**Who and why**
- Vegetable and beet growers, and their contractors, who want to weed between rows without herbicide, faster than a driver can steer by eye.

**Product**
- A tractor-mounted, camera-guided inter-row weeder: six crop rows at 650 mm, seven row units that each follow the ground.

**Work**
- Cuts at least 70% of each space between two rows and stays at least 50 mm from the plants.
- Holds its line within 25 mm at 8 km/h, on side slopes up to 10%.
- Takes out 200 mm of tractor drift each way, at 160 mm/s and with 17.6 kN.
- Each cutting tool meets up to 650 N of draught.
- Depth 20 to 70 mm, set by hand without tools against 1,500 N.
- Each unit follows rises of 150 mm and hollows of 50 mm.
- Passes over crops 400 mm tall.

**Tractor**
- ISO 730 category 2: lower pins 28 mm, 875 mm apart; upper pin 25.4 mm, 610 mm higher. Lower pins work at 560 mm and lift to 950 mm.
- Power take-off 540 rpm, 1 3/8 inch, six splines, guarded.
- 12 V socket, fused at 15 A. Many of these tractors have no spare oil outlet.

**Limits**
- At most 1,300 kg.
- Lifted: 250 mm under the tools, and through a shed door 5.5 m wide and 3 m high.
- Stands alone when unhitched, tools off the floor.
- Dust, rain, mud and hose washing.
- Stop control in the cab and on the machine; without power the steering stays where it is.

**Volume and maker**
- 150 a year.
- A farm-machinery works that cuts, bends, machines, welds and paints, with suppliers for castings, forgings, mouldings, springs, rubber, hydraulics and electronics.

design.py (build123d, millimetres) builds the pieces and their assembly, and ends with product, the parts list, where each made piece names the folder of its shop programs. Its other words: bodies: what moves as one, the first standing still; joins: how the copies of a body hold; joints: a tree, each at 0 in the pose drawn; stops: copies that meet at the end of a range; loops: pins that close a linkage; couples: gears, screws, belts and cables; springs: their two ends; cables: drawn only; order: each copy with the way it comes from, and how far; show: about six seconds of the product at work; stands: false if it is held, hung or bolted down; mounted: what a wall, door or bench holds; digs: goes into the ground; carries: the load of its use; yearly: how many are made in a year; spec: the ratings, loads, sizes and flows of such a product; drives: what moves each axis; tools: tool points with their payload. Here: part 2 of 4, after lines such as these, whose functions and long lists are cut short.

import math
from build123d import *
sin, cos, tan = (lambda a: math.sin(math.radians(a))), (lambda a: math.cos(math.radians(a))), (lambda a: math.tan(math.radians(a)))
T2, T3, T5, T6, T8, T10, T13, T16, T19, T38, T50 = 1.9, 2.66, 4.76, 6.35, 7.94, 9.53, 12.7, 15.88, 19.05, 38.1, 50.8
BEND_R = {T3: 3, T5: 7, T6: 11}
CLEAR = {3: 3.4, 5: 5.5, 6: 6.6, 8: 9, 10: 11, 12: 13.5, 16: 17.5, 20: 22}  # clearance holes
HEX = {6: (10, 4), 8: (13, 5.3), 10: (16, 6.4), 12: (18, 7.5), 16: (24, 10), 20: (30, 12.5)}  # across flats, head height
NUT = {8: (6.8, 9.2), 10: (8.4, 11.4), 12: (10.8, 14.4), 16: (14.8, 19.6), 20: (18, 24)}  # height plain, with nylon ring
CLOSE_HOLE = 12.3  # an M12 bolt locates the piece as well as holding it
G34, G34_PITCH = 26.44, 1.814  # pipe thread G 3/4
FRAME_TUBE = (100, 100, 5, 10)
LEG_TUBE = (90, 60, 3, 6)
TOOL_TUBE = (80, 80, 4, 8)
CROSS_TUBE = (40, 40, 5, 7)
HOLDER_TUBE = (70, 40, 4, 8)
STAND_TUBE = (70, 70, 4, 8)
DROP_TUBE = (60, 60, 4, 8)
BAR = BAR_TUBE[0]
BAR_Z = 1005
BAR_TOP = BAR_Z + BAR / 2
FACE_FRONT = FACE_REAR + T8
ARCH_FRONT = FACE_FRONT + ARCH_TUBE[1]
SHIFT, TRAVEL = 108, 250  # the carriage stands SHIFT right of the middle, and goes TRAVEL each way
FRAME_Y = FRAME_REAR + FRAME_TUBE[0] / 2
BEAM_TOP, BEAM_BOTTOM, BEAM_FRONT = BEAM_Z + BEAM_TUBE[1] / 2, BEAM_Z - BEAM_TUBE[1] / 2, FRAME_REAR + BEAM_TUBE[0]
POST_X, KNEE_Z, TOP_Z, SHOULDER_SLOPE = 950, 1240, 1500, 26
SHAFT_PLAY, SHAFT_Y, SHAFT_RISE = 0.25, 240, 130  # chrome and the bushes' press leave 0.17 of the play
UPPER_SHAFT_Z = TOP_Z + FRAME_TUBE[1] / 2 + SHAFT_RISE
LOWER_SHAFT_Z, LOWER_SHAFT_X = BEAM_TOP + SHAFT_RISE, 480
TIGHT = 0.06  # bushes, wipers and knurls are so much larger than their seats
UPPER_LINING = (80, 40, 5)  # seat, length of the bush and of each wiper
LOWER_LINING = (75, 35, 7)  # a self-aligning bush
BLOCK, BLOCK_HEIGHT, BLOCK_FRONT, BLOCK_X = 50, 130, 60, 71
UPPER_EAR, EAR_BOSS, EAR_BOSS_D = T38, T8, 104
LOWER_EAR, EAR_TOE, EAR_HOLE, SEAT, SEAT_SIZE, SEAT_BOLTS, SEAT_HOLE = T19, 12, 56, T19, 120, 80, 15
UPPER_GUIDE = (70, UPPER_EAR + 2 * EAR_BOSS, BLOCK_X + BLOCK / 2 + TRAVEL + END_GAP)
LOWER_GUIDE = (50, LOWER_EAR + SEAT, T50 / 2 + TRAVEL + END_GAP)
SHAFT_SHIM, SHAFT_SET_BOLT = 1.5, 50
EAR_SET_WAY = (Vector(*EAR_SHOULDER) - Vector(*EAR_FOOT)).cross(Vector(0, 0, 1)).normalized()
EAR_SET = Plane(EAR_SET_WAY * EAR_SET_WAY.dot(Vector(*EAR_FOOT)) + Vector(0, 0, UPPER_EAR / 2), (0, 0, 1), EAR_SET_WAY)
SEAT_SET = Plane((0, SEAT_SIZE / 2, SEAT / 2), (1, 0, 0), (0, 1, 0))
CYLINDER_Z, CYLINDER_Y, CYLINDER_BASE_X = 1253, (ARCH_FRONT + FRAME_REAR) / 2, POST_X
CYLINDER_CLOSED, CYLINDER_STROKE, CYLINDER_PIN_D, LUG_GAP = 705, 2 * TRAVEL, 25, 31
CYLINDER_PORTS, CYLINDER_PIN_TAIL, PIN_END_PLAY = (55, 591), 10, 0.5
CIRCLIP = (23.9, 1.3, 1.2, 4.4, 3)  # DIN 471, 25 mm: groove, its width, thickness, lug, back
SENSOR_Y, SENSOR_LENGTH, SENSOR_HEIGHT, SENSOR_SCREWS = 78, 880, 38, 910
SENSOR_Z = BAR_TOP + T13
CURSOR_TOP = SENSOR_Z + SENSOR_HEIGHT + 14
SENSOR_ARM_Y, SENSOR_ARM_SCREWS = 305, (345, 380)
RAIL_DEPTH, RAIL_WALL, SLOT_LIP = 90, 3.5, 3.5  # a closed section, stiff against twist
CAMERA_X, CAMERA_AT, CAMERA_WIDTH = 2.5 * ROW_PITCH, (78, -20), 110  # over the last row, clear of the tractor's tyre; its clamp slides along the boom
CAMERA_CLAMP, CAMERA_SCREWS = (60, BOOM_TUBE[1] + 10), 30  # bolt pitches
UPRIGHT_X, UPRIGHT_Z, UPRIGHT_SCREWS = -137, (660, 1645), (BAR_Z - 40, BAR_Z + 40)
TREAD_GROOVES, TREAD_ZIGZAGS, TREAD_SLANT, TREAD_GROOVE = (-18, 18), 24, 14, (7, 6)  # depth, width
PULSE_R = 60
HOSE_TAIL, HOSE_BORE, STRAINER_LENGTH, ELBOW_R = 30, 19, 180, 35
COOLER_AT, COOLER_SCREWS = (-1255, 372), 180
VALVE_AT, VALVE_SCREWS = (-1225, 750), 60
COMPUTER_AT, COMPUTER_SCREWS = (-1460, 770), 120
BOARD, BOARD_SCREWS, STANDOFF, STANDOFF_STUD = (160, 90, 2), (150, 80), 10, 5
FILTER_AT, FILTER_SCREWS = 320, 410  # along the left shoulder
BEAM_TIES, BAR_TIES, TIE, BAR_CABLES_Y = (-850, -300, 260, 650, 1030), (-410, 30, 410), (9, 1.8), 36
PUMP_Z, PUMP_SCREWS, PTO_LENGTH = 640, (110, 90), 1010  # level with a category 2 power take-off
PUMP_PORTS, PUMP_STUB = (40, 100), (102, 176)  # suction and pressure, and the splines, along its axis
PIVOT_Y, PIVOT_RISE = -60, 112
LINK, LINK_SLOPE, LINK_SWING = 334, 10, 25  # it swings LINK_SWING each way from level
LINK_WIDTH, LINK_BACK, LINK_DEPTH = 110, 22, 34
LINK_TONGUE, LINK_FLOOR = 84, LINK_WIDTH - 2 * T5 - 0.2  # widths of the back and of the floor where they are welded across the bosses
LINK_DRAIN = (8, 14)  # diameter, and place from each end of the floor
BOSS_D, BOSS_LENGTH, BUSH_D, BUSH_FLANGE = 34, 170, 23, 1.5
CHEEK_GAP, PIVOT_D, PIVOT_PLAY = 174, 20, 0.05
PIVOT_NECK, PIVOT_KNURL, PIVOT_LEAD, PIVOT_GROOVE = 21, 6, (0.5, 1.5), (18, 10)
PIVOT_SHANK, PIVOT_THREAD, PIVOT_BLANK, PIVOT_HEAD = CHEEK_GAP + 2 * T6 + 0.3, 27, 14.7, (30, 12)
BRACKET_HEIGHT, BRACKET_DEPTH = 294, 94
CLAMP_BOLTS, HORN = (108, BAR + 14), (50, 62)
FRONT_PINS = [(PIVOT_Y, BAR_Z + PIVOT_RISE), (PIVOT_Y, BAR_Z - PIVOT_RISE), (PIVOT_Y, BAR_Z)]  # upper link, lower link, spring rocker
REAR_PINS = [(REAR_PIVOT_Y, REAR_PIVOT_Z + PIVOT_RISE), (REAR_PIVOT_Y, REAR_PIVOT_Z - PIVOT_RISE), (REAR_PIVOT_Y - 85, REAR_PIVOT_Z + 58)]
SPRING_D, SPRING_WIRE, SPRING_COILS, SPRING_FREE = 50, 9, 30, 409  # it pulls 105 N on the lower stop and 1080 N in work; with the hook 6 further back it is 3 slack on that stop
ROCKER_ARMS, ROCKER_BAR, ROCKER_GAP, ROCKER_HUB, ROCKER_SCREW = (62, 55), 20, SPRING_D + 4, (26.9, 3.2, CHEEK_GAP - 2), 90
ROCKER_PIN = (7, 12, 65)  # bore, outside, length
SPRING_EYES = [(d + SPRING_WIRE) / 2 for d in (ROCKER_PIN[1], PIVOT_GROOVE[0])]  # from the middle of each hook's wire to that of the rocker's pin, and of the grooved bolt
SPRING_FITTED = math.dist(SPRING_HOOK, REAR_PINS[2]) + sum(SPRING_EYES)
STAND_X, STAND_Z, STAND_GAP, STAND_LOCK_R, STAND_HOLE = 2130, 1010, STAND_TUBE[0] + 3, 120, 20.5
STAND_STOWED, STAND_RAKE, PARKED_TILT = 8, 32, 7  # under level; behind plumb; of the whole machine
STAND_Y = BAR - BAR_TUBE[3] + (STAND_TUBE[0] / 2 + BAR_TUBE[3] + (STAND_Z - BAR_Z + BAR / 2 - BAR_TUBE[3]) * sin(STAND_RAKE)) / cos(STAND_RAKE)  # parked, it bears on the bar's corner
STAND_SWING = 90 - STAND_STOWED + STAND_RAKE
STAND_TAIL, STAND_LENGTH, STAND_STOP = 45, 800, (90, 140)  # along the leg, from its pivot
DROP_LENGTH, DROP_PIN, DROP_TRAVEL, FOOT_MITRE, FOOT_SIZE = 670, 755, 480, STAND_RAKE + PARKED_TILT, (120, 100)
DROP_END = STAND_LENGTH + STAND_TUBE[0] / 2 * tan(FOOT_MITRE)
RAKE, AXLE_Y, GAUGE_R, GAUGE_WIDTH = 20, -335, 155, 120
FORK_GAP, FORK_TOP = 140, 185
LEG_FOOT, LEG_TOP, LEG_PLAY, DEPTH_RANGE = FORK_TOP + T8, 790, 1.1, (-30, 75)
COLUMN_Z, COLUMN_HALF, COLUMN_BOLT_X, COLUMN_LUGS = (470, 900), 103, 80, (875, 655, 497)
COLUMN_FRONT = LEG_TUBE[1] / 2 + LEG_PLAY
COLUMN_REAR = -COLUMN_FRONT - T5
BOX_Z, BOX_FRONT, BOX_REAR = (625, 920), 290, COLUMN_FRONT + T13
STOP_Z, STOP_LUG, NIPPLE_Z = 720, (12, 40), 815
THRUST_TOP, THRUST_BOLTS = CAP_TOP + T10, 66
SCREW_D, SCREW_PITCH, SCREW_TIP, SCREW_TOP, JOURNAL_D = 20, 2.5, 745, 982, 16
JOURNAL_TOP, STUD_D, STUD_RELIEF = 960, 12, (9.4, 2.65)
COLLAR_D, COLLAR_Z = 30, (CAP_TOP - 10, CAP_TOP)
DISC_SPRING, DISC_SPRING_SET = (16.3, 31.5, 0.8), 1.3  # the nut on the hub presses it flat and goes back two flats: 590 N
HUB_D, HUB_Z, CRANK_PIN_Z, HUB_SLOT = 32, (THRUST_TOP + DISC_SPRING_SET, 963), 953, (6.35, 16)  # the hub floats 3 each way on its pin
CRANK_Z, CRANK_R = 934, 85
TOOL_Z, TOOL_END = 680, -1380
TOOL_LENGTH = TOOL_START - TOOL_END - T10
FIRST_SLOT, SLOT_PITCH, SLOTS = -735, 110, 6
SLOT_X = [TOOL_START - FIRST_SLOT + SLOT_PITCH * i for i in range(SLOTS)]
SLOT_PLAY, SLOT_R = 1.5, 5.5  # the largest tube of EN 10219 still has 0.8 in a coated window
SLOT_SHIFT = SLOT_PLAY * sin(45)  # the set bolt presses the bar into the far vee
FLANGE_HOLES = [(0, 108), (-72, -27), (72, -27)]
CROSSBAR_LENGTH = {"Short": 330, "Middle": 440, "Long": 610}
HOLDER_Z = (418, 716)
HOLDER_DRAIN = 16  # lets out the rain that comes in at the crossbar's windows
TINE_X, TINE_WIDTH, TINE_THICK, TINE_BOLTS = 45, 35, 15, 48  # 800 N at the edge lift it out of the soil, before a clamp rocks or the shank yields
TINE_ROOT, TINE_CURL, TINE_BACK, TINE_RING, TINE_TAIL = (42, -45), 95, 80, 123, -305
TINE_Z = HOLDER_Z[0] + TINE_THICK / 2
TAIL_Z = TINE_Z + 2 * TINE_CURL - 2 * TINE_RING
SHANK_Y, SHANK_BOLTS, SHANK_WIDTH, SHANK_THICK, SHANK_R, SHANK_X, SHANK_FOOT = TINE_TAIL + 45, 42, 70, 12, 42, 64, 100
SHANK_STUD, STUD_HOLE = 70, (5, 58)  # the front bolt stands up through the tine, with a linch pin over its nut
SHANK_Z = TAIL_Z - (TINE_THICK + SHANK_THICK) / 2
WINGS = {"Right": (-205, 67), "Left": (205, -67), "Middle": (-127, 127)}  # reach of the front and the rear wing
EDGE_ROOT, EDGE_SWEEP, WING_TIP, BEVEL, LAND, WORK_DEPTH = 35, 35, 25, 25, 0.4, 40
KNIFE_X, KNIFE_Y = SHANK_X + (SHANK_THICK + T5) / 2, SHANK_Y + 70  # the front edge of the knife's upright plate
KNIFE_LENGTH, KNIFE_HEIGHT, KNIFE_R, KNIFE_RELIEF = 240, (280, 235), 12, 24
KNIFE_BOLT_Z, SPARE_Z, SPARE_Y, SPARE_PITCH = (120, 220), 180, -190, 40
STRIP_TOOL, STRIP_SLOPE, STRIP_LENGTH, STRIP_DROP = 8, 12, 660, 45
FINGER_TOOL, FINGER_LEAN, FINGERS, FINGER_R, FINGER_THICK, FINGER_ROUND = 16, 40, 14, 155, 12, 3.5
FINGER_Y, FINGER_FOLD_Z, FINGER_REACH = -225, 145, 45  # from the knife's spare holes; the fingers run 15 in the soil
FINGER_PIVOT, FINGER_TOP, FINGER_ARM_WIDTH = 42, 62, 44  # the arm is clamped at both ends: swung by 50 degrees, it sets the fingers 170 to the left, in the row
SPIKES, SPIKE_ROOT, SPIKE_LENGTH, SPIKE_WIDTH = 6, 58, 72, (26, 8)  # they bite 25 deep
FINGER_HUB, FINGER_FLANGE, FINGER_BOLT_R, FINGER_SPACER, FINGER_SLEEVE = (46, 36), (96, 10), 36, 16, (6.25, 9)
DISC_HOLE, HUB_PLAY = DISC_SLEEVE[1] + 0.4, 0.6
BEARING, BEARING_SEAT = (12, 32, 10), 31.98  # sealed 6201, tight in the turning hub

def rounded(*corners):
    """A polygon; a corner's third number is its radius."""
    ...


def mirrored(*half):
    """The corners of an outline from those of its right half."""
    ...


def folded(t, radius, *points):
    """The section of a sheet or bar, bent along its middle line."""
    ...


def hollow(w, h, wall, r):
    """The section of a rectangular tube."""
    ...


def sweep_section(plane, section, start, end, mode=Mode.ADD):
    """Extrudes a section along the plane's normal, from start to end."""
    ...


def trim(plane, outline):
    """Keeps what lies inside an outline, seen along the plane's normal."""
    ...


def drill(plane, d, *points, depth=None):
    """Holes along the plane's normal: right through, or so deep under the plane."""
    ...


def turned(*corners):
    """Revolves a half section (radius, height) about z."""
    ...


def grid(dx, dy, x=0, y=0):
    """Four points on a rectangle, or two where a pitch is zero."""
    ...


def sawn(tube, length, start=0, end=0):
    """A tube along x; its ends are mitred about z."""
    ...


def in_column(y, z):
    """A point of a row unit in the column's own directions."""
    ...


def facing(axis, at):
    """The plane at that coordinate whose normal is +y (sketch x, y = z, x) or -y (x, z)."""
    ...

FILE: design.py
# ---------------------------------------------------------------- parking stands

def make_stand_cheek():
    """Holds the main bar's front and underside. It has a hole for the lock pin at each end of the leg's swing."""
    bar, under = BAR - STAND_Y, BAR_Z - BAR / 2 - STAND_Z
    with BuildPart() as cheek:
        extrude(rounded((bar, 52), (30, 50, 40), (152, 26, 10), (152, -48, 25), (-45, -135, 30), (bar - 5, -130, 30), (bar - 70, under - 10), (bar - 70, under), (bar, under)), T8, dir=(0, 0, 1))
        drill(Plane.XY, STAND_HOLE, (0, 0), *[(STAND_LOCK_R * cos(a), -STAND_LOCK_R * sin(a)) for a in (STAND_STOWED, STAND_STOWED + STAND_SWING)])
    return cheek.part


def make_stand_stop():
    """Ties the cheeks together over the stowed leg."""
    with BuildPart() as stop:
        with BuildSketch():
            Rectangle(STAND_STOP[1] - STAND_STOP[0], STAND_GAP, align=(Align.MIN, Align.CENTER))
        extrude(amount=T8)
    return stop.part


def make_stand_leg():
    with BuildPart() as leg:
        sweep_section(Plane.YZ, hollow(*STAND_TUBE), -STAND_TAIL, STAND_LENGTH)
        drill(Plane.XY, STAND_HOLE, (0, 0), (STAND_LOCK_R, 0), (DROP_PIN, 0))
    return leg.part


def make_drop_leg():
    """Its end is mitred so that the foot lies flat under the parked machine."""
    with BuildPart() as leg:
        sawn(DROP_TUBE, DROP_LENGTH, end=-FOOT_MITRE)
        drill(Plane.XY, STAND_HOLE, *[(DROP_LENGTH - DROP_END + DROP_PIN - out, 0) for out in (0, DROP_TRAVEL)])
    return leg.part


def make_stand_foot():
    with BuildPart() as foot:
        with BuildSketch():
            RectangleRounded(*FOOT_SIZE, 15)
            Circle(5, mode=Mode.SUBTRACT)  # drain
        extrude(amount=T8)
    return foot.part


# ---------------------------------------------------------------- parallelogram

def make_front_bracket():
    x, half, web = (CHEEK_GAP + T6) / 2, BRACKET_HEIGHT / 2, CLAMP_BOLTS[1] / 2 + 24
    pins = [(y, z - BAR_Z) for y, z in FRONT_PINS]
    with BuildPart() as bracket:
        sweep_section(Plane.XY, folded(T6, BEND_R[T6], (-x, -BRACKET_DEPTH), (-x, -T6 / 2), (x, -T6 / 2), (x, -BRACKET_DEPTH)), -half, half)
        trim(Plane.YZ, rounded((1, -web), (1, web), (-20, web), (-28, half, 28), (-BRACKET_DEPTH, half, 33), (-BRACKET_DEPTH, -half, 33), (-28, -half, 28), (-20, -web)))
        drill(Plane.XZ, CLEAR[12], *grid(*CLAMP_BOLTS))
        drill(Plane.YZ, PIVOT_D, *pins)
        drill(Plane.YZ, PIVOT_NECK, *pins, depth=CHEEK_GAP)
    return bracket.part


def make_clamp_strap():
    """One lies under the bolts' heads in the bracket and one under their nuts, so that the web isn't bent."""
    with BuildPart() as plate:
        with BuildSketch():
            RectangleRounded(43, CLAMP_BOLTS[1] + 32, 10)
        extrude(amount=T13)
        drill(Plane.XY, CLEAR[12], *grid(0, CLAMP_BOLTS[1]))
    return plate.part


def make_link():
    """A channel between two bosses, whose back runs on over each. The horn under the front boss meets the clamp straps, where the bar backs them, at the end of the swing."""
    x, back, web = (LINK_WIDTH - T5) / 2, LINK_BACK - T5 / 2, -PIVOT_Y - T6 - T13
    horn = [(web * cos(LINK_SWING) - s * sin(LINK_SWING), -web * sin(LINK_SWING) - s * cos(LINK_SWING)) for s in HORN]
    with BuildPart() as link:
        sweep_section(Plane.XZ, folded(T5, BEND_R[T5], (-x, -80), (-x, back), (x, back), (x, -80)), -50, LINK)
        trim(Plane.YZ, rounded((-15, 25), (-15, 0), (0, 0), (0, -BOSS_D / 2), *horn, (-70, -LINK_DEPTH, 60), (-LINK, -LINK_DEPTH, 8), (-LINK, 0), (15 - LINK, 0), (15 - LINK, 25)))
        with BuildSketch(Plane.XY.offset(LINK_BACK)):
            Rectangle(LINK_TONGUE, LINK, align=(Align.CENTER, Align.MAX))
        extrude(amount=-T5)
        drill(Plane.YZ, BOSS_D + 0.2, (0, 0), (-LINK, 0))
    return link.part


def make_link_floor():
    """Lies on both bosses and is welded all round: it closes the link to a box, which the side load of the shift doesn't twist"""
    with BuildPart() as floor:
        with BuildSketch():
            Rectangle(LINK_FLOOR, LINK)
        extrude(amount=T2)
        drill(Plane.XY, LINK_DRAIN[0], *grid(0, LINK - 2 * LINK_DRAIN[1]))  # vent and drain
    return floor.part


def make_link_boss():
    r, bore, half = BOSS_D / 2, BUSH_D / 2, BOSS_LENGTH / 2
    with BuildPart() as boss:
        turned((bore + 1, -half), (r, -half), (r, half), (bore + 1, half), (bore, half - 1), (bore, 1 - half))
    return boss.part


def make_pivot_bolt():
    """The ground shank lies in both cheeks, and a knurled neck keeps it from turning in the left one.
    The nut draws its washer against the shank's end, so no cheek is squeezed. A spring's hook lies in the groove."""
    r, neck, stud, tip = (PIVOT_D - PIVOT_PLAY) / 2, (PIVOT_NECK + TIGHT) / 2, PIVOT_BLANK / 2, -PIVOT_SHANK - PIVOT_THREAD
    groove, (near, far) = PIVOT_GROOVE[0] / 2, (s * PIVOT_GROOVE[1] / 2 - T6 - CHEEK_GAP / 2 for s in (1, -1))
    with BuildPart() as bolt:
        turned((0, tip), (8, tip), (8, -PIVOT_SHANK - 2), (stud, -PIVOT_SHANK - 2), (stud, -PIVOT_SHANK), (r - PIVOT_LEAD[0], -PIVOT_SHANK), (r, PIVOT_LEAD[1] - PIVOT_SHANK),
               (r, far), (groove, far), (groove, near), (r, near), (r, -PIVOT_KNURL), (neck, -PIVOT_KNURL), (neck, 0), (0, 0))
        with BuildSketch():
            RegularPolygon(PIVOT_HEAD[0] / 2, 6, major_radius=False)
        extrude(amount=PIVOT_HEAD[1])
    return bolt.part


def make_load_spring():
    with BuildPart() as spring:
        with BuildSketch():
            Circle(SPRING_D / 2)
            Circle(SPRING_D / 2 - SPRING_WIRE, mode=Mode.SUBTRACT)
        extrude(amount=SPRING_FITTED)
        drill(Plane.XZ, ROCKER_PIN[1] + 0.2, (0, SPRING_EYES[0]))
        drill(Plane.XZ, PIVOT_D + 0.2, (0, SPRING_FITTED - SPRING_EYES[1]))
    return spring.part


def make_rocker_cheek():
    hook, screw, neck = *ROCKER_ARMS, ROCKER_BAR / 2
    with BuildPart() as cheek:
        extrude(rounded(*mirrored((neck + 3, screw + neck + 4, 4), (27, 0, 30), (15, -hook - 16, 12))), T5, dir=(0, 0, 1))
        drill(Plane.XY, ROCKER_HUB[0] + 0.3, (0, 0))
        drill(Plane.XY, ROCKER_PIN[1], (0, -hook))
    return cheek.part


def make_rocker_bar():
    """Joins the cheeks' upper arms, and holds the setting screw."""
    with BuildPart() as bar:
        with BuildSketch():
            Rectangle(ROCKER_BAR, ROCKER_BAR)
        extrude(amount=ROCKER_GAP / 2, both=True)
        drill(Plane.YZ, 10, (0, 0))
    return bar.part


def make_rocker_hub():
    """Pipe of 3/4 inch, which turns on the bracket's middle bolt."""
    d, wall, length = ROCKER_HUB
    with BuildPart() as hub:
        with BuildSketch():
            Circle(d / 2)
            Circle(d / 2 - wall, mode=Mode.SUBTRACT)
        extrude(amount=length / 2, both=True)
    return hub.part


def box_cheek(hole):
    pins = [in_column(*p) for p in REAR_PINS]
    with BuildPart() as cheek:
        extrude(rounded((BOX_REAR, BOX_Z[1]), (BOX_REAR, BOX_Z[0]), (pins[1][0] + 24, BOX_Z[0], 30), (BOX_FRONT + 4, pins[0][1], 60), (BOX_FRONT - 20, BOX_Z[1])), T6, dir=(0, 0, 1))
        drill(Plane.XY, hole, *pins)
    return cheek.part


def make_left_box_cheek():
    return box_cheek(PIVOT_NECK)


def make_right_box_cheek():
    return box_cheek(PIVOT_D)


def make_box_top():
    with BuildPart() as top:
        extrude(rounded(*mirrored((COLUMN_HALF, COLUMN_FRONT + 1, 6), (CHEEK_GAP / 2 + T6 + 3, BOX_FRONT - 45, 6))), T3, dir=(0, 0, 1))
    return top.part


def lugged(bottom, top, waist):
    """An outline with a lug at each bolt."""
    edge = []
    for z in sorted(z for z in COLUMN_LUGS if bottom < z < top):
        edge += [(waist, z - 45)] * (z - 50 > bottom) + [(COLUMN_HALF, z - 20 if z - 50 > bottom else bottom, 8)]
        edge += [(COLUMN_HALF, z + 20 if z + 50 < top else top, 8)] + [(waist, z + 45)] * (z + 50 < top)
    return rounded(*mirrored(*edge))


def make_box_back():
    with BuildPart() as back:
        with BuildSketch():
            add(lugged(*BOX_Z, CHEEK_GAP / 2 + T6 + 3))
            with Locations((0, STOP_Z + sum(DEPTH_RANGE) / 2)):
                RectangleRounded(18, DEPTH_RANGE[1] - DEPTH_RANGE[0] + STOP_LUG[1], 3, mode=Mode.SUBTRACT)  # the leg's stop lug ends its travel here
            with Locations(*grid(88, 0, 0, sum(BOX_Z) / 2)):
                RectangleRounded(40, 235, 14, mode=Mode.SUBTRACT)
        extrude(amount=T13, dir=(0, 0, 1))
        drill(Plane.XY, 12, *[p for z in COLUMN_LUGS[:2] for p in grid(2 * COLUMN_BOLT_X, 0, 0, z)])
    return back.part


# ---------------------------------------------------------------- column, depth screw and gauge wheel

def make_column():
    x, front, rear = LEG_TUBE[0] / 2 + LEG_PLAY + T5 / 2, COLUMN_FRONT - T5 / 2, COLUMN_REAR + T5 / 2
    with BuildPart() as column:
        sweep_section(Plane.XY, folded(T5, BEND_R[T5], (-COLUMN_HALF, front), (-x, front), (-x, rear), (x, rear), (x, front), (COLUMN_HALF, front)), *COLUMN_Z)
        trim(Plane.XZ, lugged(*COLUMN_Z, 82))
        drill(Plane.XZ, CLEAR[12], *[p for z in COLUMN_LUGS for p in grid(2 * COLUMN_BOLT_X, 0, 0, z)])
        drill(Plane.XZ, 6, (0, NIPPLE_Z))
    return column.part


def make_column_strap():
    """Closes the foot of the leg's guide."""
    with BuildPart() as plate:
        with BuildSketch():
            RectangleRounded(2 * COLUMN_HALF, 32, 8)
        extrude(amount=T13)
        drill(Plane.XY, 12, *grid(2 * COLUMN_BOLT_X, 0))
    return plate.part


def make_column_cap():
    with BuildPart() as cap:
        with BuildSketch():
            with Locations((0, -2.5)):
                RectangleRounded(LEG_TUBE[0] + 2 * (LEG_PLAY + T5), 65, 6)
            Circle(COLLAR_D / 2 + 1, mode=Mode.SUBTRACT)
        extrude(amount=T13)
        drill(Plane.XY, 10, *grid(THRUST_BOLTS, 0))
    return cap.part


def make_thrust_plate():
    with BuildPart() as plate:
        with BuildSketch():
            with Locations((0, -6)):
                RectangleRounded(124, 68, 10)
        extrude(amount=T10)
        drill(Plane.XY, JOURNAL_D, (0, 0))
        drill(Plane.XY, CLEAR[10], *grid(THRUST_BOLTS, 0))
    return plate.part


def screw_profiles():
    """The threaded end from its tip, and the stud and journal from the top, both up to the collar."""
    r, journal, stud, neck, relief = SCREW_D / 2, JOURNAL_D / 2 - 0.04, STUD_D / 2, STUD_RELIEF[0] / 2, JOURNAL_TOP + STUD_RELIEF[1]
    return ([(r - 2, SCREW_TIP), (r, SCREW_TIP + 2), (r, COLLAR_Z[0] - 6), (r - 1.8, COLLAR_Z[0] - 6), (r - 1.8, COLLAR_Z[0]), (COLLAR_D / 2, COLLAR_Z[0])],
            [(stud - 1, SCREW_TOP), (stud, SCREW_TOP - 1), (stud, relief), (neck, relief), (neck, JOURNAL_TOP), (journal - 0.5, JOURNAL_TOP), (journal, JOURNAL_TOP - 0.5),
             (journal, COLLAR_Z[1]), (COLLAR_D / 2, COLLAR_Z[1])])


def make_depth_screw():
    thread, journal = screw_profiles()
    with BuildPart() as screw:
        turned((0, SCREW_TIP), *thread, *journal[::-1], (0, SCREW_TOP))
        drill(Plane.YZ, 6, (0, CRANK_PIN_Z))
    return screw.part


def make_crank_hub():
    r, bore = HUB_D / 2, JOURNAL_D / 2
    with BuildPart() as hub:
        turned((bore + 0.5, HUB_Z[0]), (r, HUB_Z[0]), (r, HUB_Z[1]), (bore, HUB_Z[1]), (bore, HUB_Z[0] + 0.5))
        with BuildSketch(Plane.XY.offset(HUB_Z[1])):
            Rectangle(HUB_D, HUB_SLOT[0])
        extrude(amount=-HUB_SLOT[1], mode=Mode.SUBTRACT)
    return hub.part


def make_crank_arm():
    with BuildPart() as arm:
        extrude(rounded(*mirrored((20, -CRANK_R - 18, 14), (27, 26, 22))), T8, dir=(0, 0, 1))
        drill(Plane.XY, HUB_D + 0.3, (0, 0))
        drill(Plane.XY, 8, (0, -CRANK_R))
    return arm.part


def make_wheel_leg():
    with BuildPart() as leg:
        sweep_section(Plane.XY, hollow(*LEG_TUBE), LEG_FOOT, LEG_TOP)
    return leg.part


def make_stop_lug():
    with BuildPart() as lug:
        with BuildSketch():
            Rectangle(*STOP_LUG, align=(Align.MIN, Align.CENTER))
        extrude(amount=T10)
    return lug.part


def make_leg_nut():
    with BuildPart() as nut:
        with BuildSketch():
            RectangleRounded(LEG_TUBE[0] - 3, LEG_TUBE[1] - 3, 5)
            Circle(SCREW_D / 2, mode=Mode.SUBTRACT)
        extrude(amount=T19)
    return nut.part


def make_fork_bridge():
    with BuildPart() as bridge:
        with BuildSketch():
            RectangleRounded(FORK_GAP + 2 * T8, 90, 4)
            Circle(6, mode=Mode.SUBTRACT)  # drain
        extrude(amount=T8)
    return bridge.part


def make_fork_arm():
    with BuildPart() as arm:
        extrude(rounded(*mirrored((23, -26, 20), (41, FORK_TOP))), T8, dir=(0, 0, 1))
        drill(Plane.XY, 16.5, (0, 0))
    return arm.part


# ---------------------------------------------------------------- tool beam and tools

def cross_slots(*centres):
    """Diamond windows for the crossbars, through both walls."""
    with BuildSketch() as slots:
        with Locations(*centres):
            RectangleRounded(CROSS_TUBE[0] + SLOT_PLAY, CROSS_TUBE[0] + SLOT_PLAY, SLOT_R, rotation=45)
    sweep_section(Plane.XY, slots.sketch, -100, 100, Mode.SUBTRACT)


def slotted_beam(mitre):
    with BuildPart() as beam:
        sawn(TOOL_TUBE, TOOL_LENGTH, mitre)
        cross_slots(*[(x, SLOT_SHIFT) for x in SLOT_X])
        drill(facing(1, TOOL_TUBE[0] / 2), CLEAR[16], *[(0, x) for x in SLOT_X], depth=10)
    return beam.part


def make_tool_beam():
    return slotted_beam(RAKE)


def make_second_beam():
    return slotted_beam(0)


def make_bolt_strip():
    with BuildPart() as strip:
        with BuildSketch():
            RectangleRounded(SLOT_PITCH * (SLOTS - 1) + 50, 32, 8)
            with GridLocations(SLOT_PITCH, 0, SLOTS, 1):
                Circle(8, mode=Mode.SUBTRACT)
        extrude(amount=T16)
    return strip.part


def make_beam_flange():
    bore = TOOL_TUBE[0] - 2 * TOOL_TUBE[2]
    with BuildPart() as flange:
        with BuildSketch():
            add(rounded(*mirrored((96, -48, 10), (96, -20, 10), (52, 35, 80), (36, 134, 18))))
            RectangleRounded(bore, bore, TOOL_TUBE[3] - TOOL_TUBE[2], mode=Mode.SUBTRACT)
        extrude(amount=T10, dir=(0, 0, 1))
        drill(Plane.XY, CLEAR[12], *FLANGE_HOLES)
    return flange.part


def crossbar(kind):
    with BuildPart() as bar:
        sawn(CROSS_TUBE, CROSSBAR_LENGTH[kind])
    return bar.part


def make_short_crossbar():
    return crossbar("Short")


def make_middle_crossbar():
    return crossbar("Middle")


def make_long_crossbar():
    return crossbar("Long")


def make_tool_holder():
    with BuildPart() as holder:
        sawn(HOLDER_TUBE, HOLDER_Z[1] - HOLDER_Z[0])
        cross_slots((TOOL_Z + SLOT_SHIFT - HOLDER_Z[0], 0))
    return holder.part


def make_holder_boss():
    """Caps the holder; its bolt presses the crossbar down into the vee."""
    with BuildPart() as boss:
        with BuildSketch():
            RectangleRounded(HOLDER_TUBE[1] - 3, HOLDER_TUBE[0] - 3, HOLDER_TUBE[3] - 1.5)
        extrude(amount=T13)
        drill(Plane.XY, 12, (0, 0))
    return boss.part


def make_holder_foot():
    with BuildPart() as foot:
        with BuildSketch():
            with Locations((TINE_X / 2, 0)):
                RectangleRounded(TINE_X + HOLDER_TUBE[1] + 6, 2 * TINE_ROOT[0], 10)
        extrude(amount=T16)
        drill(Plane.XY, 12, *grid(0, TINE_BOLTS, TINE_X))
        drill(Plane.XY, HOLDER_DRAIN, (0, 0))
    return foot.part


def make_ring_tine():
    """From its root it curls up behind the holder, over and down in front, and trails beneath."""
    rear, front, top = TINE_ROOT[1], TINE_ROOT[1] + TINE_BACK, TINE_Z + 2 * TINE_CURL
    with BuildPart() as tine:
        with BuildSketch(Plane.YZ):
            with BuildLine():
                Line((TINE_ROOT[0], TINE_Z), (rear, TINE_Z))
                ThreePointArc((rear, TINE_Z), (rear - TINE_CURL, TINE_Z + TINE_CURL), (rear, top))
                Line((rear, top), (front, top))
                ThreePointArc((front, top), (front + TINE_RING, top - TINE_RING), (front, TAIL_Z))
                Line((front, TAIL_Z), (TINE_TAIL, TAIL_Z))
            trace(line_width=TINE_THICK)
        extrude(amount=TINE_WIDTH / 2, both=True)
        drill(Plane.XY.offset(TINE_Z + TINE_THICK), CLOSE_HOLE, *grid(0, TINE_BOLTS), depth=2 * TINE_THICK)
        drill(Plane.XY, CLOSE_HOLE, *grid(0, SHANK_BOLTS, 0, SHANK_Y))
    return tine.part


def make_knife_shank():
    with BuildPart() as shank:
        sweep_section(Plane.XZ, folded(SHANK_THICK, SHANK_R - SHANK_THICK / 2, (-TINE_WIDTH / 2, SHANK_Z), (SHANK_X, SHANK_Z), (SHANK_X, SHANK_FOOT)), -SHANK_WIDTH / 2, SHANK_WIDTH / 2)
        drill(Plane.XY, 12, *grid(0, SHANK_BOLTS))
        drill(Plane.YZ, CLOSE_HOLE, *[(0, z) for z in KNIFE_BOLT_Z])
    return shank.part


def wings(kind):
    """The root and the tip of each wing's cutting edge, and the y of its back."""
    front, rear = WINGS[kind]
    swept = lambda reach: (abs(reach) - EDGE_ROOT) * tan(EDGE_SWEEP)
    return [((math.copysign(EDGE_ROOT, reach), y), (reach, y - swept(reach)), y - swept(reach) - WING_TIP) for reach, y in ((front, 0), (rear, swept(rear) + WING_TIP - KNIFE_LENGTH))]


def knife(kind, bevelled=True):
    """An upright plate, which shields the crop. Its foot is folded to both sides into two wings that lie flat on z = 0."""
    high, low = KNIFE_HEIGHT
    with BuildPart() as part:
        sweep_section(Plane.YZ, rounded((0, KNIFE_RELIEF), (0, high), (-95, high), (-KNIFE_LENGTH, low), (-KNIFE_LENGTH, KNIFE_RELIEF)), -T5 / 2, T5 / 2)
        for root, tip, back in wings(kind):
            sweep_section(Plane.XZ, folded(T5, KNIFE_R, (tip[0], T5 / 2), (0, T5 / 2), (0, KNIFE_RELIEF)), -root[1], -back)
            sweep_section(Plane.XY, rounded(root, (tip[0], root[1]), tip), 0, T5, Mode.SUBTRACT)
            if bevelled:
                edge, inward = Vector(*tip) - Vector(*root), -math.copysign(1, tip[0])
                across = Plane(root, Vector(0, 0, inward).cross(edge), edge * inward)
                sweep_section(across, rounded((0, LAND), (T5 / tan(BEVEL), LAND + T5), (0, LAND + T5)), -15 * inward, (edge.length + 15) * inward, Mode.SUBTRACT)
        drill(Plane.YZ, CLOSE_HOLE, *[(SHANK_Y - KNIFE_Y, z + WORK_DEPTH) for z in KNIFE_BOLT_Z])
        drill(Plane.YZ, CLEAR[10], *grid(SPARE_PITCH, 0, SPARE_Y, SPARE_Z + WORK_DEPTH))
    return part.part


def make_right_knife():
    return knife("Right")


def make_left_knife():
    return knife("Left")


def make_middle_knife():
    return knife("Middle")


def make_trailing_strip():
    with BuildPart() as strip:
        sweep_section(Plane.XZ, folded(T5, KNIFE_R, (-T5 / 2, 26), (-T5 / 2, T5 / 2 - STRIP_DROP), (-56, T5 / 2 - STRIP_DROP)), -40, 40)
        sweep_section(Plane.XY, rounded((-56, 0), (-56, -STRIP_LENGTH, 8), (-20, -STRIP_LENGTH, 8), (-20, 0)), -STRIP_DROP, T5 - STRIP_DROP)
        drill(Plane.YZ, CLEAR[10], *[(s * SPARE_PITCH / 2 * cos(STRIP_SLOPE), -s * SPARE_PITCH / 2 * sin(STRIP_SLOPE)) for s in (-1, 1)])
    return strip.part


# ---------------------------------------------------------------- finger wheel

def make_finger_bracket():
    """Bolted flat on the knife; the arm swings on its flange."""
    with BuildPart() as bracket:
        sweep_section(Plane.XZ, folded(T6, BEND_R[T6], (T6 / 2, -20), (T6 / 2, FINGER_TOP), (FINGER_PIVOT + 20, FINGER_TOP)), -SPARE_PITCH, SPARE_PITCH)
        drill(Plane.YZ, CLEAR[10], *grid(SPARE_PITCH, 0))
        drill(Plane.XY, CLOSE_HOLE, (FINGER_PIVOT, 0))
    return bracket.part


def make_finger_arm():
    with BuildPart() as arm:
        with BuildSketch():
            with Locations((0, FINGER_Y / 2)):
                SlotCenterToCenter(-FINGER_Y, FINGER_ARM_WIDTH, rotation=90)
        extrude(amount=T8)
        drill(Plane.XY, CLOSE_HOLE, (0, 0), (0, FINGER_Y))
    return arm.part


def make_finger_stem():
    """Hangs under the arm's end, where it is turned to keep the wheel's heading; its tab leans to carry the axle."""
    fold, tab = FINGER_FOLD_Z - SPARE_Z, FINGER_REACH + 25
    down = Vector(-cos(FINGER_LEAN), 0, -sin(FINGER_LEAN))
    with BuildPart() as stem:
        sweep_section(Plane.XZ, folded(T6, BEND_R[T6], (FINGER_PIVOT + 20, FINGER_TOP), (T6 / 2, FINGER_TOP), (T6 / 2, fold), (T6 / 2 + tab * down.X, fold + tab * down.Z)), -FINGER_Y - 25, -FINGER_Y + 25)
        drill(Plane.XY.offset(FINGER_TOP + T6), CLOSE_HOLE, (FINGER_PIVOT, FINGER_Y), depth=2 * T6)
        drill(FINGER_SEAT, 12.5, (0, 0), depth=T6 + 1)
    return stem.part


FINGER_DOWN = Vector(sin(FINGER_LEAN), 0, -cos(FINGER_LEAN))
FINGER_SEAT = Plane(Vector(T6 / 2 - FINGER_REACH * cos(FINGER_LEAN), FINGER_Y, FINGER_FOLD_Z - SPARE_Z - FINGER_REACH * sin(FINGER_LEAN)) + FINGER_DOWN * T6 / 2, (0, 1, 0), FINGER_DOWN)
FINGER_BOLTS = [(FINGER_BOLT_R * cos(a), FINGER_BOLT_R * sin(a)) for a in range(0, 360, 90)]


def make_finger_hub():
    r, length, seat, flange = FINGER_HUB[0] / 2, FINGER_HUB[1], BEARING_SEAT / 2, FINGER_FLANGE[0] / 2
    with BuildPart() as hub:
        turned((seat + 0.5, 0), (flange, 0), (flange, FINGER_FLANGE[1]), (r, FINGER_FLANGE[1]), (r, length), (seat + 0.5, length), (seat, length - 0.5), (seat, length - BEARING[2]),
               (seat - 2, length - BEARING[2]), (seat - 2, BEARING[2]), (seat, BEARING[2]), (seat, 0.5))
        drill(Plane.XY, 8, *FINGER_BOLTS)
    return hub.part


def make_finger_spacer():
    with BuildPart() as spacer:
        turned(*[(r, 0) for r in FINGER_SLEEVE], *[(r, FINGER_SPACER) for r in FINGER_SLEEVE[::-1]])
    return spacer.part


def hub_holes(bolt_hole):
    """The holes of a disc that is bolted to the hub's flange."""
    drill(Plane.XY, FINGER_HUB[0] + HUB_PLAY, (0, 0))
    drill(Plane.XY, bolt_hole, *FINGER_BOLTS)


def star(count, root, reach, sweep_back, tip):
    """A disc with fingers that curve back."""
    with BuildSketch() as shape:
        with BuildLine():
            for a in [360 * i / count for i in range(count)]:
                at = lambda r, turn: (r * cos(a + turn), r * sin(a + turn))
                width, mid = 250 / count, (root + reach) / 2
                ThreePointArc(at(root, 0), at(mid, sweep_back / 3 + width / 5), at(reach, sweep_back + (width - tip) / 2))
                Line(at(reach, sweep_back + (width - tip) / 2), at(reach, sweep_back + (width + tip) / 2))
                ThreePointArc(at(reach, sweep_back + (width + tip) / 2), at(mid, sweep_back / 3 + width * 4 / 5), at(root, width))
                Line(at(root, width), at(root, 360 / count))
        make_face()
        fillet(shape.vertices(), FINGER_ROUND)
    return shape.sketch


def make_finger_disc():
    with BuildPart() as disc:
        extrude(star(FINGERS, 62, FINGER_R, 18, 3.5), FINGER_THICK, dir=(0, 0, 1))  # polyurethane, 95 Shore A
        hub_holes(DISC_HOLE)
    return disc.part


def make_drive_star():
    """Its spikes are folded so that the lowest stands upright in the soil, which turns the wheel."""
    fold, root, tip = 90 - FINGER_LEAN, SPIKE_WIDTH[0] / 2, SPIKE_WIDTH[1] / 2
    face = Plane((SPIKE_ROOT, 0, T3 / 2), (cos(fold), 0, sin(fold)), (-sin(fold), 0, cos(fold)))
    with BuildPart() as spike:
        sweep_section(Plane.XZ, folded(T3, BEND_R[T3], (0, T3 / 2), (SPIKE_ROOT, T3 / 2), (SPIKE_ROOT + SPIKE_LENGTH * cos(fold), T3 / 2 + SPIKE_LENGTH * sin(fold))), -root, root)
        for s in (-1, 1):
            sweep_section(face, rounded((15, s * root), (SPIKE_LENGTH, s * root), (SPIKE_LENGTH, s * tip)), -T3, T3, Mode.SUBTRACT)
    with BuildPart() as plate:
        with BuildSketch():
            Circle(SPIKE_ROOT - 6)
        extrude(amount=T3)
        with PolarLocations(0, SPIKES):
            add(spike.part)
        hub_holes(CLEAR[8])
    return plate.part


# ---------------------------------------------------------------- bought parts

def hexagon(across, start, end, plane=Plane.XY):
    with BuildSketch() as shape:
        RegularPolygon(across / 2, 6, major_radius=False)
    sweep_section(plane, shape.sketch, start, end)


def block(x, y, z, r=0):
    """Adds a box between the pairs of coordinates, its upright edges rounded."""
    sweep_section(Plane.XY, rounded(*[(a, b, r) if r else (a, b) for a, b in ((x[0], y[0]), (x[1], y[0]), (x[1], y[1]), (x[0], y[1]))]), *z)

def rod(plane, d, start, end, *points):
    with BuildSketch() as circles:
        with Locations(*points or [(0, 0)]):
            Circle(d / 2)
    sweep_section(plane, circles.sketch, start, end)


def make_bolt(d, length):
    with BuildPart() as bolt:
        turned((0, -length), (d / 2 - 0.6, -length), (d / 2, 0.6 - length), (d / 2, 0), (0, 0))
        hexagon(HEX[d][0], 0, HEX[d][1])
    return bolt.part


def make_cap_screw(d, length):
    head, key = {3: (5.5, 2.5), 5: (8.5, 4)}[d]
    with BuildPart() as screw:
        turned((0, -length), (d / 2, -length), (d / 2, 0), (head / 2, 0), (head / 2, d), (0, d))
        with BuildSketch(Plane.XY.offset(d)):
            RegularPolygon(key / 2, 6, major_radius=False)
        extrude(amount=-0.55 * d, mode=Mode.SUBTRACT)
    return screw.part


def make_nut(d, nylon=True, height=None):
    with BuildPart() as nut:
        hexagon(HEX[d][0], 0, height or NUT[d][0])
        if nylon:
            turned((0, NUT[d][0]), (0.47 * HEX[d][0], NUT[d][0]), (0.4 * HEX[d][0], NUT[d][1]), (0, NUT[d][1]))
        drill(Plane.XY, d, (0, 0))
    return nut.part


def make_ring(bore, outside, length):
    with BuildPart() as ring:
        turned((bore / 2, 0), (outside / 2, 0), (outside / 2, length), (bore / 2, length))
    return ring.part


def make_link_bush():
    r = (BUSH_D + TIGHT) / 2
    with BuildPart() as bush:
        turned((PIVOT_D / 2, -20), (r - 0.3, -20), (r, -19.2), (r, 0), (15, 0), (15, BUSH_FLANGE), (PIVOT_D / 2, BUSH_FLANGE))
    return bush.part


def make_guide_bush(d, lining):
    return make_ring(d, lining[0] + TIGHT, lining[1])


def make_disc_spring():
    bore, outside, t = DISC_SPRING
    with BuildPart() as disc:
        turned((bore / 2, 0), (outside / 2, DISC_SPRING_SET - t), (outside / 2, DISC_SPRING_SET), (bore / 2, t))
    return disc.part


# pin diameter, length under the head, head diameter and height, outside of the ring, its wire
HITCH_LINCH, STUD_LINCH = (8, 42, 12.5, 10, 48, 3.4), (4.5, 32, 9, 8, 38, 2.5)


def make_linch_pin_pin(d, length, head, tall, across, wire):
    with BuildPart() as pin:
        with Locations((0, 0, tall / 2)):
            Cylinder(head / 2, tall)
        fillet(pin.edges().filter_by(GeomType.CIRCLE).sort_by(Axis.Z)[-1], 0.25 * head)
        with Locations((0, 0, -length / 2)):
            Cylinder(d / 2, length)
        chamfer(pin.edges().filter_by(GeomType.CIRCLE).sort_by(Axis.Z)[0], 0.6 * d, 0.25 * d)  # the tapered tip
        with Locations(Location((0, 0, tall / 2), (0, 90, 0))):
            Cylinder(wire / 2 + 0.15, head + 1, mode=Mode.SUBTRACT)  # the ring's ends turn in this hole
    return pin.part


def make_linch_pin_ring(d, length, head, tall, across, wire):
    r = (across - wire) / 2
    out = (head + wire) / 2
    down = math.sqrt(r * r - out * out)  # from the hole to the ring's middle
    lean = math.asin((d + wire + 0.1) / 2 / (down + r))  # closed, the ring rests on the pin's side
    with BuildPart() as ring:
        with BuildLine(Plane.XZ) as path:  # the two ends are bent straight into the head
            Line((0.5, 0), (out, 0))
            ThreePointArc((out, 0), (0, -down - r), (-out, 0))
            Line((-out, 0), (-0.5, 0))
            fillet([v for v in path.vertices() if abs(v.X) > 1], 1.5 * wire)
        with BuildSketch(Plane((0.5, 0, 0), z_dir=(1, 0, 0))):
            Circle(wire / 2)
        sweep(path=path.wires()[0])
    return Pos(0, 0, tall / 2) * Rot(math.degrees(lean), 0, 0) * ring.part


def make_shank_stud():
    with BuildPart() as stud:
        add(make_bolt(12, SHANK_STUD))
        drill(Plane.YZ, STUD_HOLE[0], (0, -STUD_HOLE[1]))
    return stud.part


def make_detent_pin(grip):
    r, tip = 9.9, -grip - 16
    with BuildPart() as pin:
        turned((0, tip), (r - 2, tip), (r, tip + 4), (r, 0), (13, 0), (13, 10), (0, 10))
        with Locations(Location((0, 0, 24), (90, 0, 0))):
            Torus(19, 2)
    return pin.part


def make_slot_nut():
    """It bears under the lips of a slot whose mouth is z = 0."""
    with BuildPart() as nut:
        sweep_section(Plane.XZ, rounded(*mirrored((3.8, -1), (3.8, -SLOT_LIP), (9.5, -SLOT_LIP), (9.5, -6.3), (4.3, -11.5))), -11, 11)
        drill(Plane.XY, 8, (0, 0))
    return nut.part


def make_cable_tie(tube, cables=0):
    """Drawn tight round a square tube along x, and the cables that lie on top of it at that y."""
    half, r, (width, thick) = tube[0] / 2, tube[3], TIE

    def loop(grow):
        corners = mirrored((half + grow, -half - grow, r + grow), (half + grow, half + grow, r + grow))
        return rounded(*corners[:2], *[(cables + y, half + 7.2 + grow, 3 + grow) for y in (14, -14)], *corners[2:])
    with BuildPart() as tie:
        sweep_section(Plane.YZ, loop(thick), -width / 2, width / 2)
        sweep_section(Plane.YZ, loop(0), -width, width, Mode.SUBTRACT)
        block((-7, 7), (half + thick / 2, half + 9), (-7, 7))
    return tie.part


def make_circlip():
    groove, _, t, lug, back = CIRCLIP
    inner, gap, across = groove / 2, 4.2, 4.1
    with BuildPart() as ring:
        with BuildSketch() as flat:
            with Locations((0, 0.2 * back)):
                Circle(inner + 0.8 * back)
            with Locations(*grid(2 * across, 0, 0, -0.6 * inner)):
                Rectangle(4, inner + lug, align=(Align.CENTER, Align.MAX))
            Circle(inner + lug, mode=Mode.INTERSECT)
            Circle(inner, mode=Mode.SUBTRACT)
            Rectangle(gap, inner + 2 * lug, align=(Align.CENTER, Align.MAX), mode=Mode.SUBTRACT)
            fillet(flat.vertices(), 0.15 * back)
            with Locations(*grid(2 * across, 0, 0, -math.sqrt((inner + lug - 2) ** 2 - across ** 2))):
                Circle(1, mode=Mode.SUBTRACT)
        extrude(amount=t)
    return ring.part


def make_grease_nipple():
    with BuildPart() as nipple:
        turned((0, -4.5), (3, -4.5), (3, 3), (2.45, 4.4), (2.45, 5.8), (3.25, 6.8), (3.25, 7.9), (1.6, 10.5), (0, 10.5))
        hexagon(7, 0, 3)
    return nipple.part


def make_crank_handle():
    with BuildPart() as handle:
        turned((0, -8), (4, -8), (4, 0), (9, 0), (9, 8), (13, 50, 20), (11, 72, 6), (0, 72))
    return handle.part


def make_tyre(r, width, bead, shoulder, wall, grooves=()):
    def carcass(inset):
        half = width / 2 - inset
        side = [(bead, half - 14), (bead + (r - bead) / 3, half, shoulder), (r - 1.5 * inset, half - 2, shoulder - inset)]
        return [*side, *[(c[0], -c[1], *c[2:]) for c in side[::-1]]]
    with BuildPart() as tyre:
        turned(*carcass(0))
        revolve(Plane.XZ * rounded(*carcass(wall)), Axis.Z, mode=Mode.SUBTRACT)
        if grooves:  # they run in zigzags
            depth, wide = TREAD_GROOVE
            with Locations([Rot(0, 0, 180 * i / TREAD_ZIGZAGS) * Location((r, 0, z), (TREAD_SLANT * (-1) ** i, 0, 0)) for i in range(2 * TREAD_ZIGZAGS) for z in grooves]):
                Box(2 * depth, math.pi * r / TREAD_ZIGZAGS + wide / 2, wide, mode=Mode.SUBTRACT)
    return tyre.part


def make_rim(bead, width, hub, seat, lobes=0):
    half = width / 2 - 14
    with BuildPart() as rim:
        turned((seat / 2, -hub / 2), (seat / 2 + 5, -hub / 2), (seat / 2 + 5, -2), (bead - 3, -2), (bead - 3, -half - 3), (bead, -half - 3), (bead, half + 3), (bead - 3, half + 3), (bead - 3, 2), (seat / 2 + 5, 2), (seat / 2 + 5, hub / 2), (seat / 2, hub / 2))
        if lobes:  # pulse ring on the hub
            rod(Plane.XY, 2 * PULSE_R + 24, hub / 2 - 4, hub / 2)
            drill(Plane.XY.offset(hub / 2), 16, *[(PULSE_R * cos(360 * i / lobes), PULSE_R * sin(360 * i / lobes)) for i in range(lobes)], depth=4)
            drill(Plane.XY, seat, (0, 0))
    return rim.part


def make_wheel_bearings(bore, seat, hub, length):
    """Two sealed ball bearings on a spacer sleeve as long as the fork is wide."""
    with BuildPart() as bearings:
        rod(Plane.XY, bore + 8, -length / 2, length / 2)
        rod(Plane.XY, seat, -hub / 2, 14 - hub / 2)
        rod(Plane.XY, seat, hub / 2 - 14, hub / 2)
        drill(Plane.XY, bore + 0.1, (0, 0))
    return bearings.part


def cylinder_eye(x, way):
    rod(Plane.XZ, 50, -15, 15, (x, 0))
    block(sorted((x, x + way * 30)), (-15, 15), (-20, 20))
    drill(Plane.XZ, CYLINDER_PIN_D + 0.2, (x, 0))


def make_cylinder_barrel():
    with BuildPart() as barrel:
        rod(Plane.YZ, 60, 29, 664)
        cylinder_eye(0, 1)
        rod(Plane.XZ, 25, 0, 40, *[(x, 0) for x in CYLINDER_PORTS])
        drill(Plane.YZ.offset(591), 50, (0, 0), depth=540)
        drill(Plane.YZ.offset(664), 30.1, (0, 0), depth=80)
    return barrel.part


def make_cylinder_rod():
    with BuildPart() as piston:
        rod(Plane.YZ, 49.9, 51, 91)
        rod(Plane.YZ, 30, 51, CYLINDER_CLOSED - 27)
        cylinder_eye(CYLINDER_CLOSED, -1)
    return piston.part


def make_sensor_track():
    with BuildPart() as track:
        block((-SENSOR_LENGTH / 2, SENSOR_LENGTH / 2), (-17, 17), (0, SENSOR_HEIGHT))
        block((-SENSOR_SCREWS / 2 - 10, SENSOR_SCREWS / 2 + 10), (-17, 17), (0, 4))
        drill(Plane.XY, CLEAR[8], *grid(SENSOR_SCREWS, 0))
        sweep_section(Plane.YZ, rounded(*mirrored((8, SENSOR_HEIGHT - 10), (8, SENSOR_HEIGHT - 3), (4, SENSOR_HEIGHT - 3), (4, SENSOR_HEIGHT))), 10 - SENSOR_LENGTH / 2, SENSOR_LENGTH / 2 - 10, Mode.SUBTRACT)
    return track.part


def make_sensor_cursor():
    top = CURSOR_TOP - SENSOR_Z
    with BuildPart() as cursor:
        sweep_section(Plane.YZ, rounded(*mirrored((7.7, SENSOR_HEIGHT - 9.7), (7.7, SENSOR_HEIGHT - 3.3), (3.7, SENSOR_HEIGHT - 3.3), (3.7, SENSOR_HEIGHT + 0.5), (15, SENSOR_HEIGHT + 0.5), (15, top))), -25, 25)
        drill(Plane.XY.offset(top), 6, (0, 0), depth=10)
    return cursor.part


def splines(start, end, play=0, mode=Mode.ADD):
    """Six splines of 1 3/8 inch, ISO 500."""
    with BuildSketch() as section:
        Circle(14.5 + play)
        with PolarLocations(15, 6):
            Rectangle(5 + 2 * play, 8.7 + 2 * play)
    sweep_section(Plane.XY, section.sketch, start, end, mode)


def make_pump():
    """Its power take-off stub points along +z."""
    with BuildPart() as pump:
        block((-72, 72), (-62, 62), (0, 90), 14)
        block((72, 150), (-42, 42), (10, 130), 12)
        rod(Plane.XY, 70, 90, PUMP_STUB[0])
        splines(*PUMP_STUB)
        turned((0, 88), (56, 88), (90, 200), (87, 200), (54, 92), (0, 92))  # guard cone, ISO 5674
        for d, z in zip((34, 28), PUMP_PORTS):
            rod(Plane.YZ, d, 150, 165, (0, z))
        rod(Plane.ZX, 24, -62, 0, (70, 111))  # relief valve
        drill(Plane.YX, 10, *[(y, x) for x, y in grid(*PUMP_SCREWS)], depth=20)
    return pump.part


def make_pto_shaft():
    """Its guard covers both joints and the sliding tubes; the yoke at z = 0 is clamped on the pump's stub."""
    end = [(27, 0), (27, 45), (62, 45), (62, 170), (36, 215)]
    with BuildPart() as shaft:
        turned((0, 0), *end, (32, 215), (32, PTO_LENGTH * 0.6), (28, PTO_LENGTH * 0.6), (28, PTO_LENGTH - 215), *[(r, PTO_LENGTH - z) for r, z in end[::-1]], (0, PTO_LENGTH))
        splines(0, PUMP_STUB[1] - PUMP_STUB[0] + 2, mode=Mode.SUBTRACT)
        splines(PTO_LENGTH - 70, PTO_LENGTH, 0.1, Mode.SUBTRACT)
    return shaft.part


VALVE_PORTS = [(-36, 30), (-12, 30), (12, 30), (36, 30)]  # tank, pressure, A, B


def make_valve():
    with BuildPart() as valve:
        block((-55, 55), (-50, 50), (0, 65), 4)
        block((-35, 35), (-48, -2), (65, 115), 4)
        rod(Plane.YZ, 45, -105, 105, (-25, 90))  # the two coils
        for x in (-75, 75):
            block((x - 14, x + 14), (-39, -11), (108, 140), 3)
        rod(Plane.XY, 20, 65, 100, *VALVE_PORTS)
        drill(Plane.YX, 8, *grid(0, VALVE_SCREWS), depth=18)
    return valve.part


COOLER_PORTS = [(135, 270), (-135, 30)]


def make_cooler():
    with BuildPart() as cooler:
        block((-160, 160), (-35, 35), (0, 300), 4)
        rod(Plane.XZ, 250, -80, -35, (0, 150))  # fan shroud
        drill(facing(1, 80), 236, (150, 0), depth=40)
        rod(Plane.XZ, 90, -115, -35, (0, 150))  # fan motor
        for a in range(0, 360, 72):
            with Locations(Location((0, 58, 150), (0, a, 0)) * Location((78, 0, 0), (30, 0, 0))):
                Box(70, 2, 50)
        for d in range(106, 236, 20):  # finger guard
            with BuildSketch() as hoop:
                with Locations((0, 150)):
                    Circle(d / 2 + 1.5)
                    Circle(d / 2 - 1.5, mode=Mode.SUBTRACT)
            sweep_section(Plane.XZ, hoop.sketch, -80, -77)
        block((-122, 122), (77, 80), (147, 153))
        rod(Plane.XZ, 26, -75, -35, *COOLER_PORTS)
        drill(Plane.YX, 8, *grid(0, COOLER_SCREWS), depth=18)
    return cooler.part


FILTER_R, FILTER_Y, FILTER_PORTS = 47, 64, (110, 155)


def make_filter():
    """Lies along x on a foot whose sole is y = 0."""
    with BuildPart() as body:
        rod(Plane.YZ, 2 * FILTER_R - 8, -185, 60, (FILTER_Y, 0))
        rod(Plane.YZ, 2 * FILTER_R, 60, 185, (FILTER_Y, 0))
        block((-FILTER_SCREWS / 2 - 14, FILTER_SCREWS / 2 + 14), (0, 6), (-20, 20))
        for x in (-120, 120):
            block((x - 15, x + 15), (6, FILTER_Y), (-20, 20))
        rod(Plane.XY, 24, -FILTER_R - 20, 0, *[(x, FILTER_Y) for x in FILTER_PORTS])
        rod(Plane.YZ, 26, 185, 205, (FILTER_Y + 15, 0))  # clogging indicator
        drill(Plane.XZ, CLEAR[8], *grid(FILTER_SCREWS, 0))
    return body.part


def make_filler_cap():
    with BuildPart() as cap:
        turned((0, -150), (2.5, -150), (2.5, -14), (G34 / 2, -14), (G34 / 2, 0), (20, 0), (20, 8), (43, 8), (43, 52, 8), (0, 52))
    return cap.part


def make_wiper(d, lining):
    r, lip, length = (lining[0] + TIGHT) / 2, (d - SHAFT_PLAY) / 2, lining[2]
    with BuildPart() as wiper:
        turned((lip + 1.5, 0), (r, 0), (r, length), (r - 1.5, length), (r - 2.5, length - 2), (lip + 0.6, length), (lip, length), (lip, length - 0.6), (lip + 1.5, length - 3))
    return wiper.part


def make_hose_adaptor():
    with BuildPart() as adaptor:
        turned((0, -14), (G34 / 2, -14), (G34 / 2, HOSE_TAIL), (0, HOSE_TAIL))
        hexagon(32, 0, 10)
        drill(Plane.XY, HOSE_BORE, (0, 0))
    return adaptor.part


def make_suction_strainer():
    adaptor = make_hose_adaptor()
    with BuildPart() as strainer:
        rod(Plane.XY, 23, -STRAINER_LENGTH, 0)
        drill(Plane.XY, HOSE_BORE, (0, 0))
        add(adaptor)
        with BuildSketch(Plane.XY.offset(HOSE_TAIL)):
            Circle(G34 / 2)
            Circle(HOSE_BORE / 2, mode=Mode.SUBTRACT)
        revolve(axis=Axis((ELBOW_R, 0, HOSE_TAIL), Y), revolution_arc=90)
    return strainer.part


def make_sump_plug():
    with BuildPart() as plug:
        turned((0, -14), (G34 / 2, -14), (G34 / 2, 0), (16, 0), (16, 4), (0, 4))
        with BuildSketch(Plane.XY.offset(4)):
            RegularPolygon(6, 6, major_radius=False)
        extrude(amount=-9, mode=Mode.SUBTRACT)
    return plug.part


def make_drain_valve():
    with BuildPart() as valve:
        turned((0, -14), (G34 / 2, -14), (G34 / 2, 0), (20, 0), (20, 55, 6), (12, 55), (12, 85), (0, 85))
        hexagon(36, 0, 12)
        rod(Plane.YZ, 12, 0, 32, (0, 32))
        block((32, 36), (-9, 9), (20, 95))  # lever
    return valve.part


def make_computer():
    with BuildPart() as computer:
        block((-90, 90), (-60, 60), (0, 45), 6)
        with Locations((0, 0, 54)):
            with GridLocations(14, 0, 12, 1):
                Box(3, 110, 18)
        rod(Plane.ZX, 16, 60, 78, (22, -40), (22, 40))  # supply with CAN, and camera
        drill(Plane.YX, 6, *grid(0, COMPUTER_SCREWS), depth=14)
    return computer.part


def make_camera():
    """Looks along +y."""
    half = CAMERA_WIDTH / 2
    with BuildPart() as camera:
        sweep_section(Plane.YZ, rounded((-40, -30, 8), (45, -30, 8), (45, 30, 8), (-40, 30, 8)), -half, half)
        rod(Plane.ZX, 40, 45, 68, (0, -26), (0, 26))  # two lenses
        drill(facing(1, 68), 32, (0, -26), (0, 26), depth=8)
        rod(Plane.XZ, 16, 40, 56)
        for x in (half, 14 - half):
            drill(Plane.YZ.offset(x), 6, *grid(CAMERA_SCREWS, 0), depth=14)
    return camera.part


def make_pulse_sensor():
    with BuildPart() as sensor:
        rod(Plane.XY, 12, -T8 - 22, 25)
        hexagon(17, 0, 4)
    return sensor.part


def make_gland(dome):
    with BuildPart() as gland:
        turned((4, -7), (8, -7), (8, 0), (9, 0), (9, 23, dome), (4, 23))
        hexagon(19, 0, 6)
        drill(Plane.XY, 8, (0, 0))
    return gland.part


def make_standoff():
    with BuildPart() as standoff:
        rod(Plane.XY, 3, -STANDOFF_STUD, 0)
        hexagon(5.5, 0, STANDOFF)
        drill(Plane.XY.offset(STANDOFF), 3, (0, 0), depth=6)
    return standoff.part


def make_stop_button():
    with BuildPart() as button:
        turned((0, -13), (11, -13), (11, 0), (14.75, 0), (14.75, 11), (9, 11), (9, 20), (20, 20), (20, 39, 9), (0, 39))
        block((-5, 5), (-9, 9), (-47, -13))  # contact block
    return button.part


# ---------------------------------------------------------------- places

X, Y, Z = Vector(1, 0, 0), Vector(0, 1, 0), Vector(0, 0, 1)


def toward(origin, z):
    """A place whose z points that way."""
    return Location(Plane(origin, z_dir=z))


def along(origin, x, y):
    """A place whose x and y point those ways."""
    return Location(Plane(origin, x, x.cross(y)))


def sideways(x, y=0.0, z=0.0):
    """For a plate drawn as seen from the right: its underside lies at x."""
    return along((x, y, z), Y, Z)


def upright(y, x=0.0, z=0.0):
    """For a plate drawn as seen from behind: its underside lies at y."""
    return along((x, y, z), X, Z)


CARRIAGE = Pos(0, 0, WORK_DEPTH)
HEAD = CARRIAGE * Pos(-SHIFT, 0, 0)
SHAFTS = [(0, UPPER_SHAFT_Z, UPPER_GUIDE), (-LOWER_SHAFT_X, LOWER_SHAFT_Z, LOWER_GUIDE), (LOWER_SHAFT_X, LOWER_SHAFT_Z, LOWER_GUIDE)]
SHAFT_ENDS = [HEAD * toward((x + s * (face + ear), SHAFT_Y, z), X * s) for x, z, (_, ear, face) in SHAFTS for s in (-1, 1)]
EARS = [HEAD * sideways(x + dx, SHAFT_Y, z) for (x, z, (_, _, face)), (ear, boss) in zip(SHAFTS, [(UPPER_EAR, EAR_BOSS)] + [(LOWER_EAR, 0)] * 2) for dx in (-face - boss - ear, face + boss)]
SEATS = [along(end.position, Y * -s, Z) for end, s in zip(SHAFT_ENDS[2:], (-1, 1) * 2)]
SEAT_HOLES = [end * Pos(p) for end in SHAFT_ENDS[2:] for p in grid(SEAT_BOLTS, SEAT_BOLTS)]
EAR_SETS, SEAT_SETS = [ear * Location(EAR_SET) for ear in EARS[:2]], [seat * Location(SEAT_SET) for seat in SEATS]
EAR_SET_OUT = SHAFT_SET_BOLT + (UPPER_GUIDE[0] - SHAFT_PLAY) / 2 - EAR_SET.origin.dot(EAR_SET_WAY)  # the head of a set bolt stands so far off its face
SEAT_SET_OUT = SHAFT_SET_BOLT + (LOWER_GUIDE[0] - SHAFT_PLAY - SEAT_SIZE) / 2
SHOULDERS = [HEAD * along((s * POST_X, FRAME_Y, KNEE_Z), Vector(-s * cos(SHOULDER_SLOPE), 0, sin(SHOULDER_SLOPE)), Vector(s * sin(SHOULDER_SLOPE), 0, cos(SHOULDER_SLOPE))) for s in (-1, 1)]
FILTER = SHOULDERS[0] * Pos(FILTER_AT, FRAME_TUBE[0] / 2 + T13, 0)
BLOCKS = [CARRIAGE * sideways(s * x, SHAFT_Y, z) for x, z in ((BLOCK_X, UPPER_SHAFT_Z), (LOWER_SHAFT_X, LOWER_SHAFT_Z)) for s in (-1, 1)]
WIPERS = [b * toward((0, 0, s * lining[1] / 2), Z * s) for b, lining in zip(BLOCKS, [UPPER_LINING] * 2 + [LOWER_LINING] * 2) for s in (-1, 1)]
ARCH_Y = (FACE_FRONT + ARCH_FRONT) / 2
PADS = [*[FILTER * along((x, -T13, 0), X, -Z) for x, _ in grid(FILTER_SCREWS, 0)], *[HEAD * Pos(0, y, BEAM_TOP) for y in SENSOR_ARM_SCREWS],
        *[CARRIAGE * Pos(*p, BAR_TOP) for p in grid(SENSOR_SCREWS, 0, 0, SENSOR_Y)], *[CARRIAGE * upright(0, UPRIGHT_X, z) for z in UPRIGHT_SCREWS]]
BARREL = HEAD * along((CYLINDER_BASE_X, CYLINDER_Y, CYLINDER_Z), -X, Z)
ROD_OUT = CYLINDER_STROKE / 2 - SHIFT
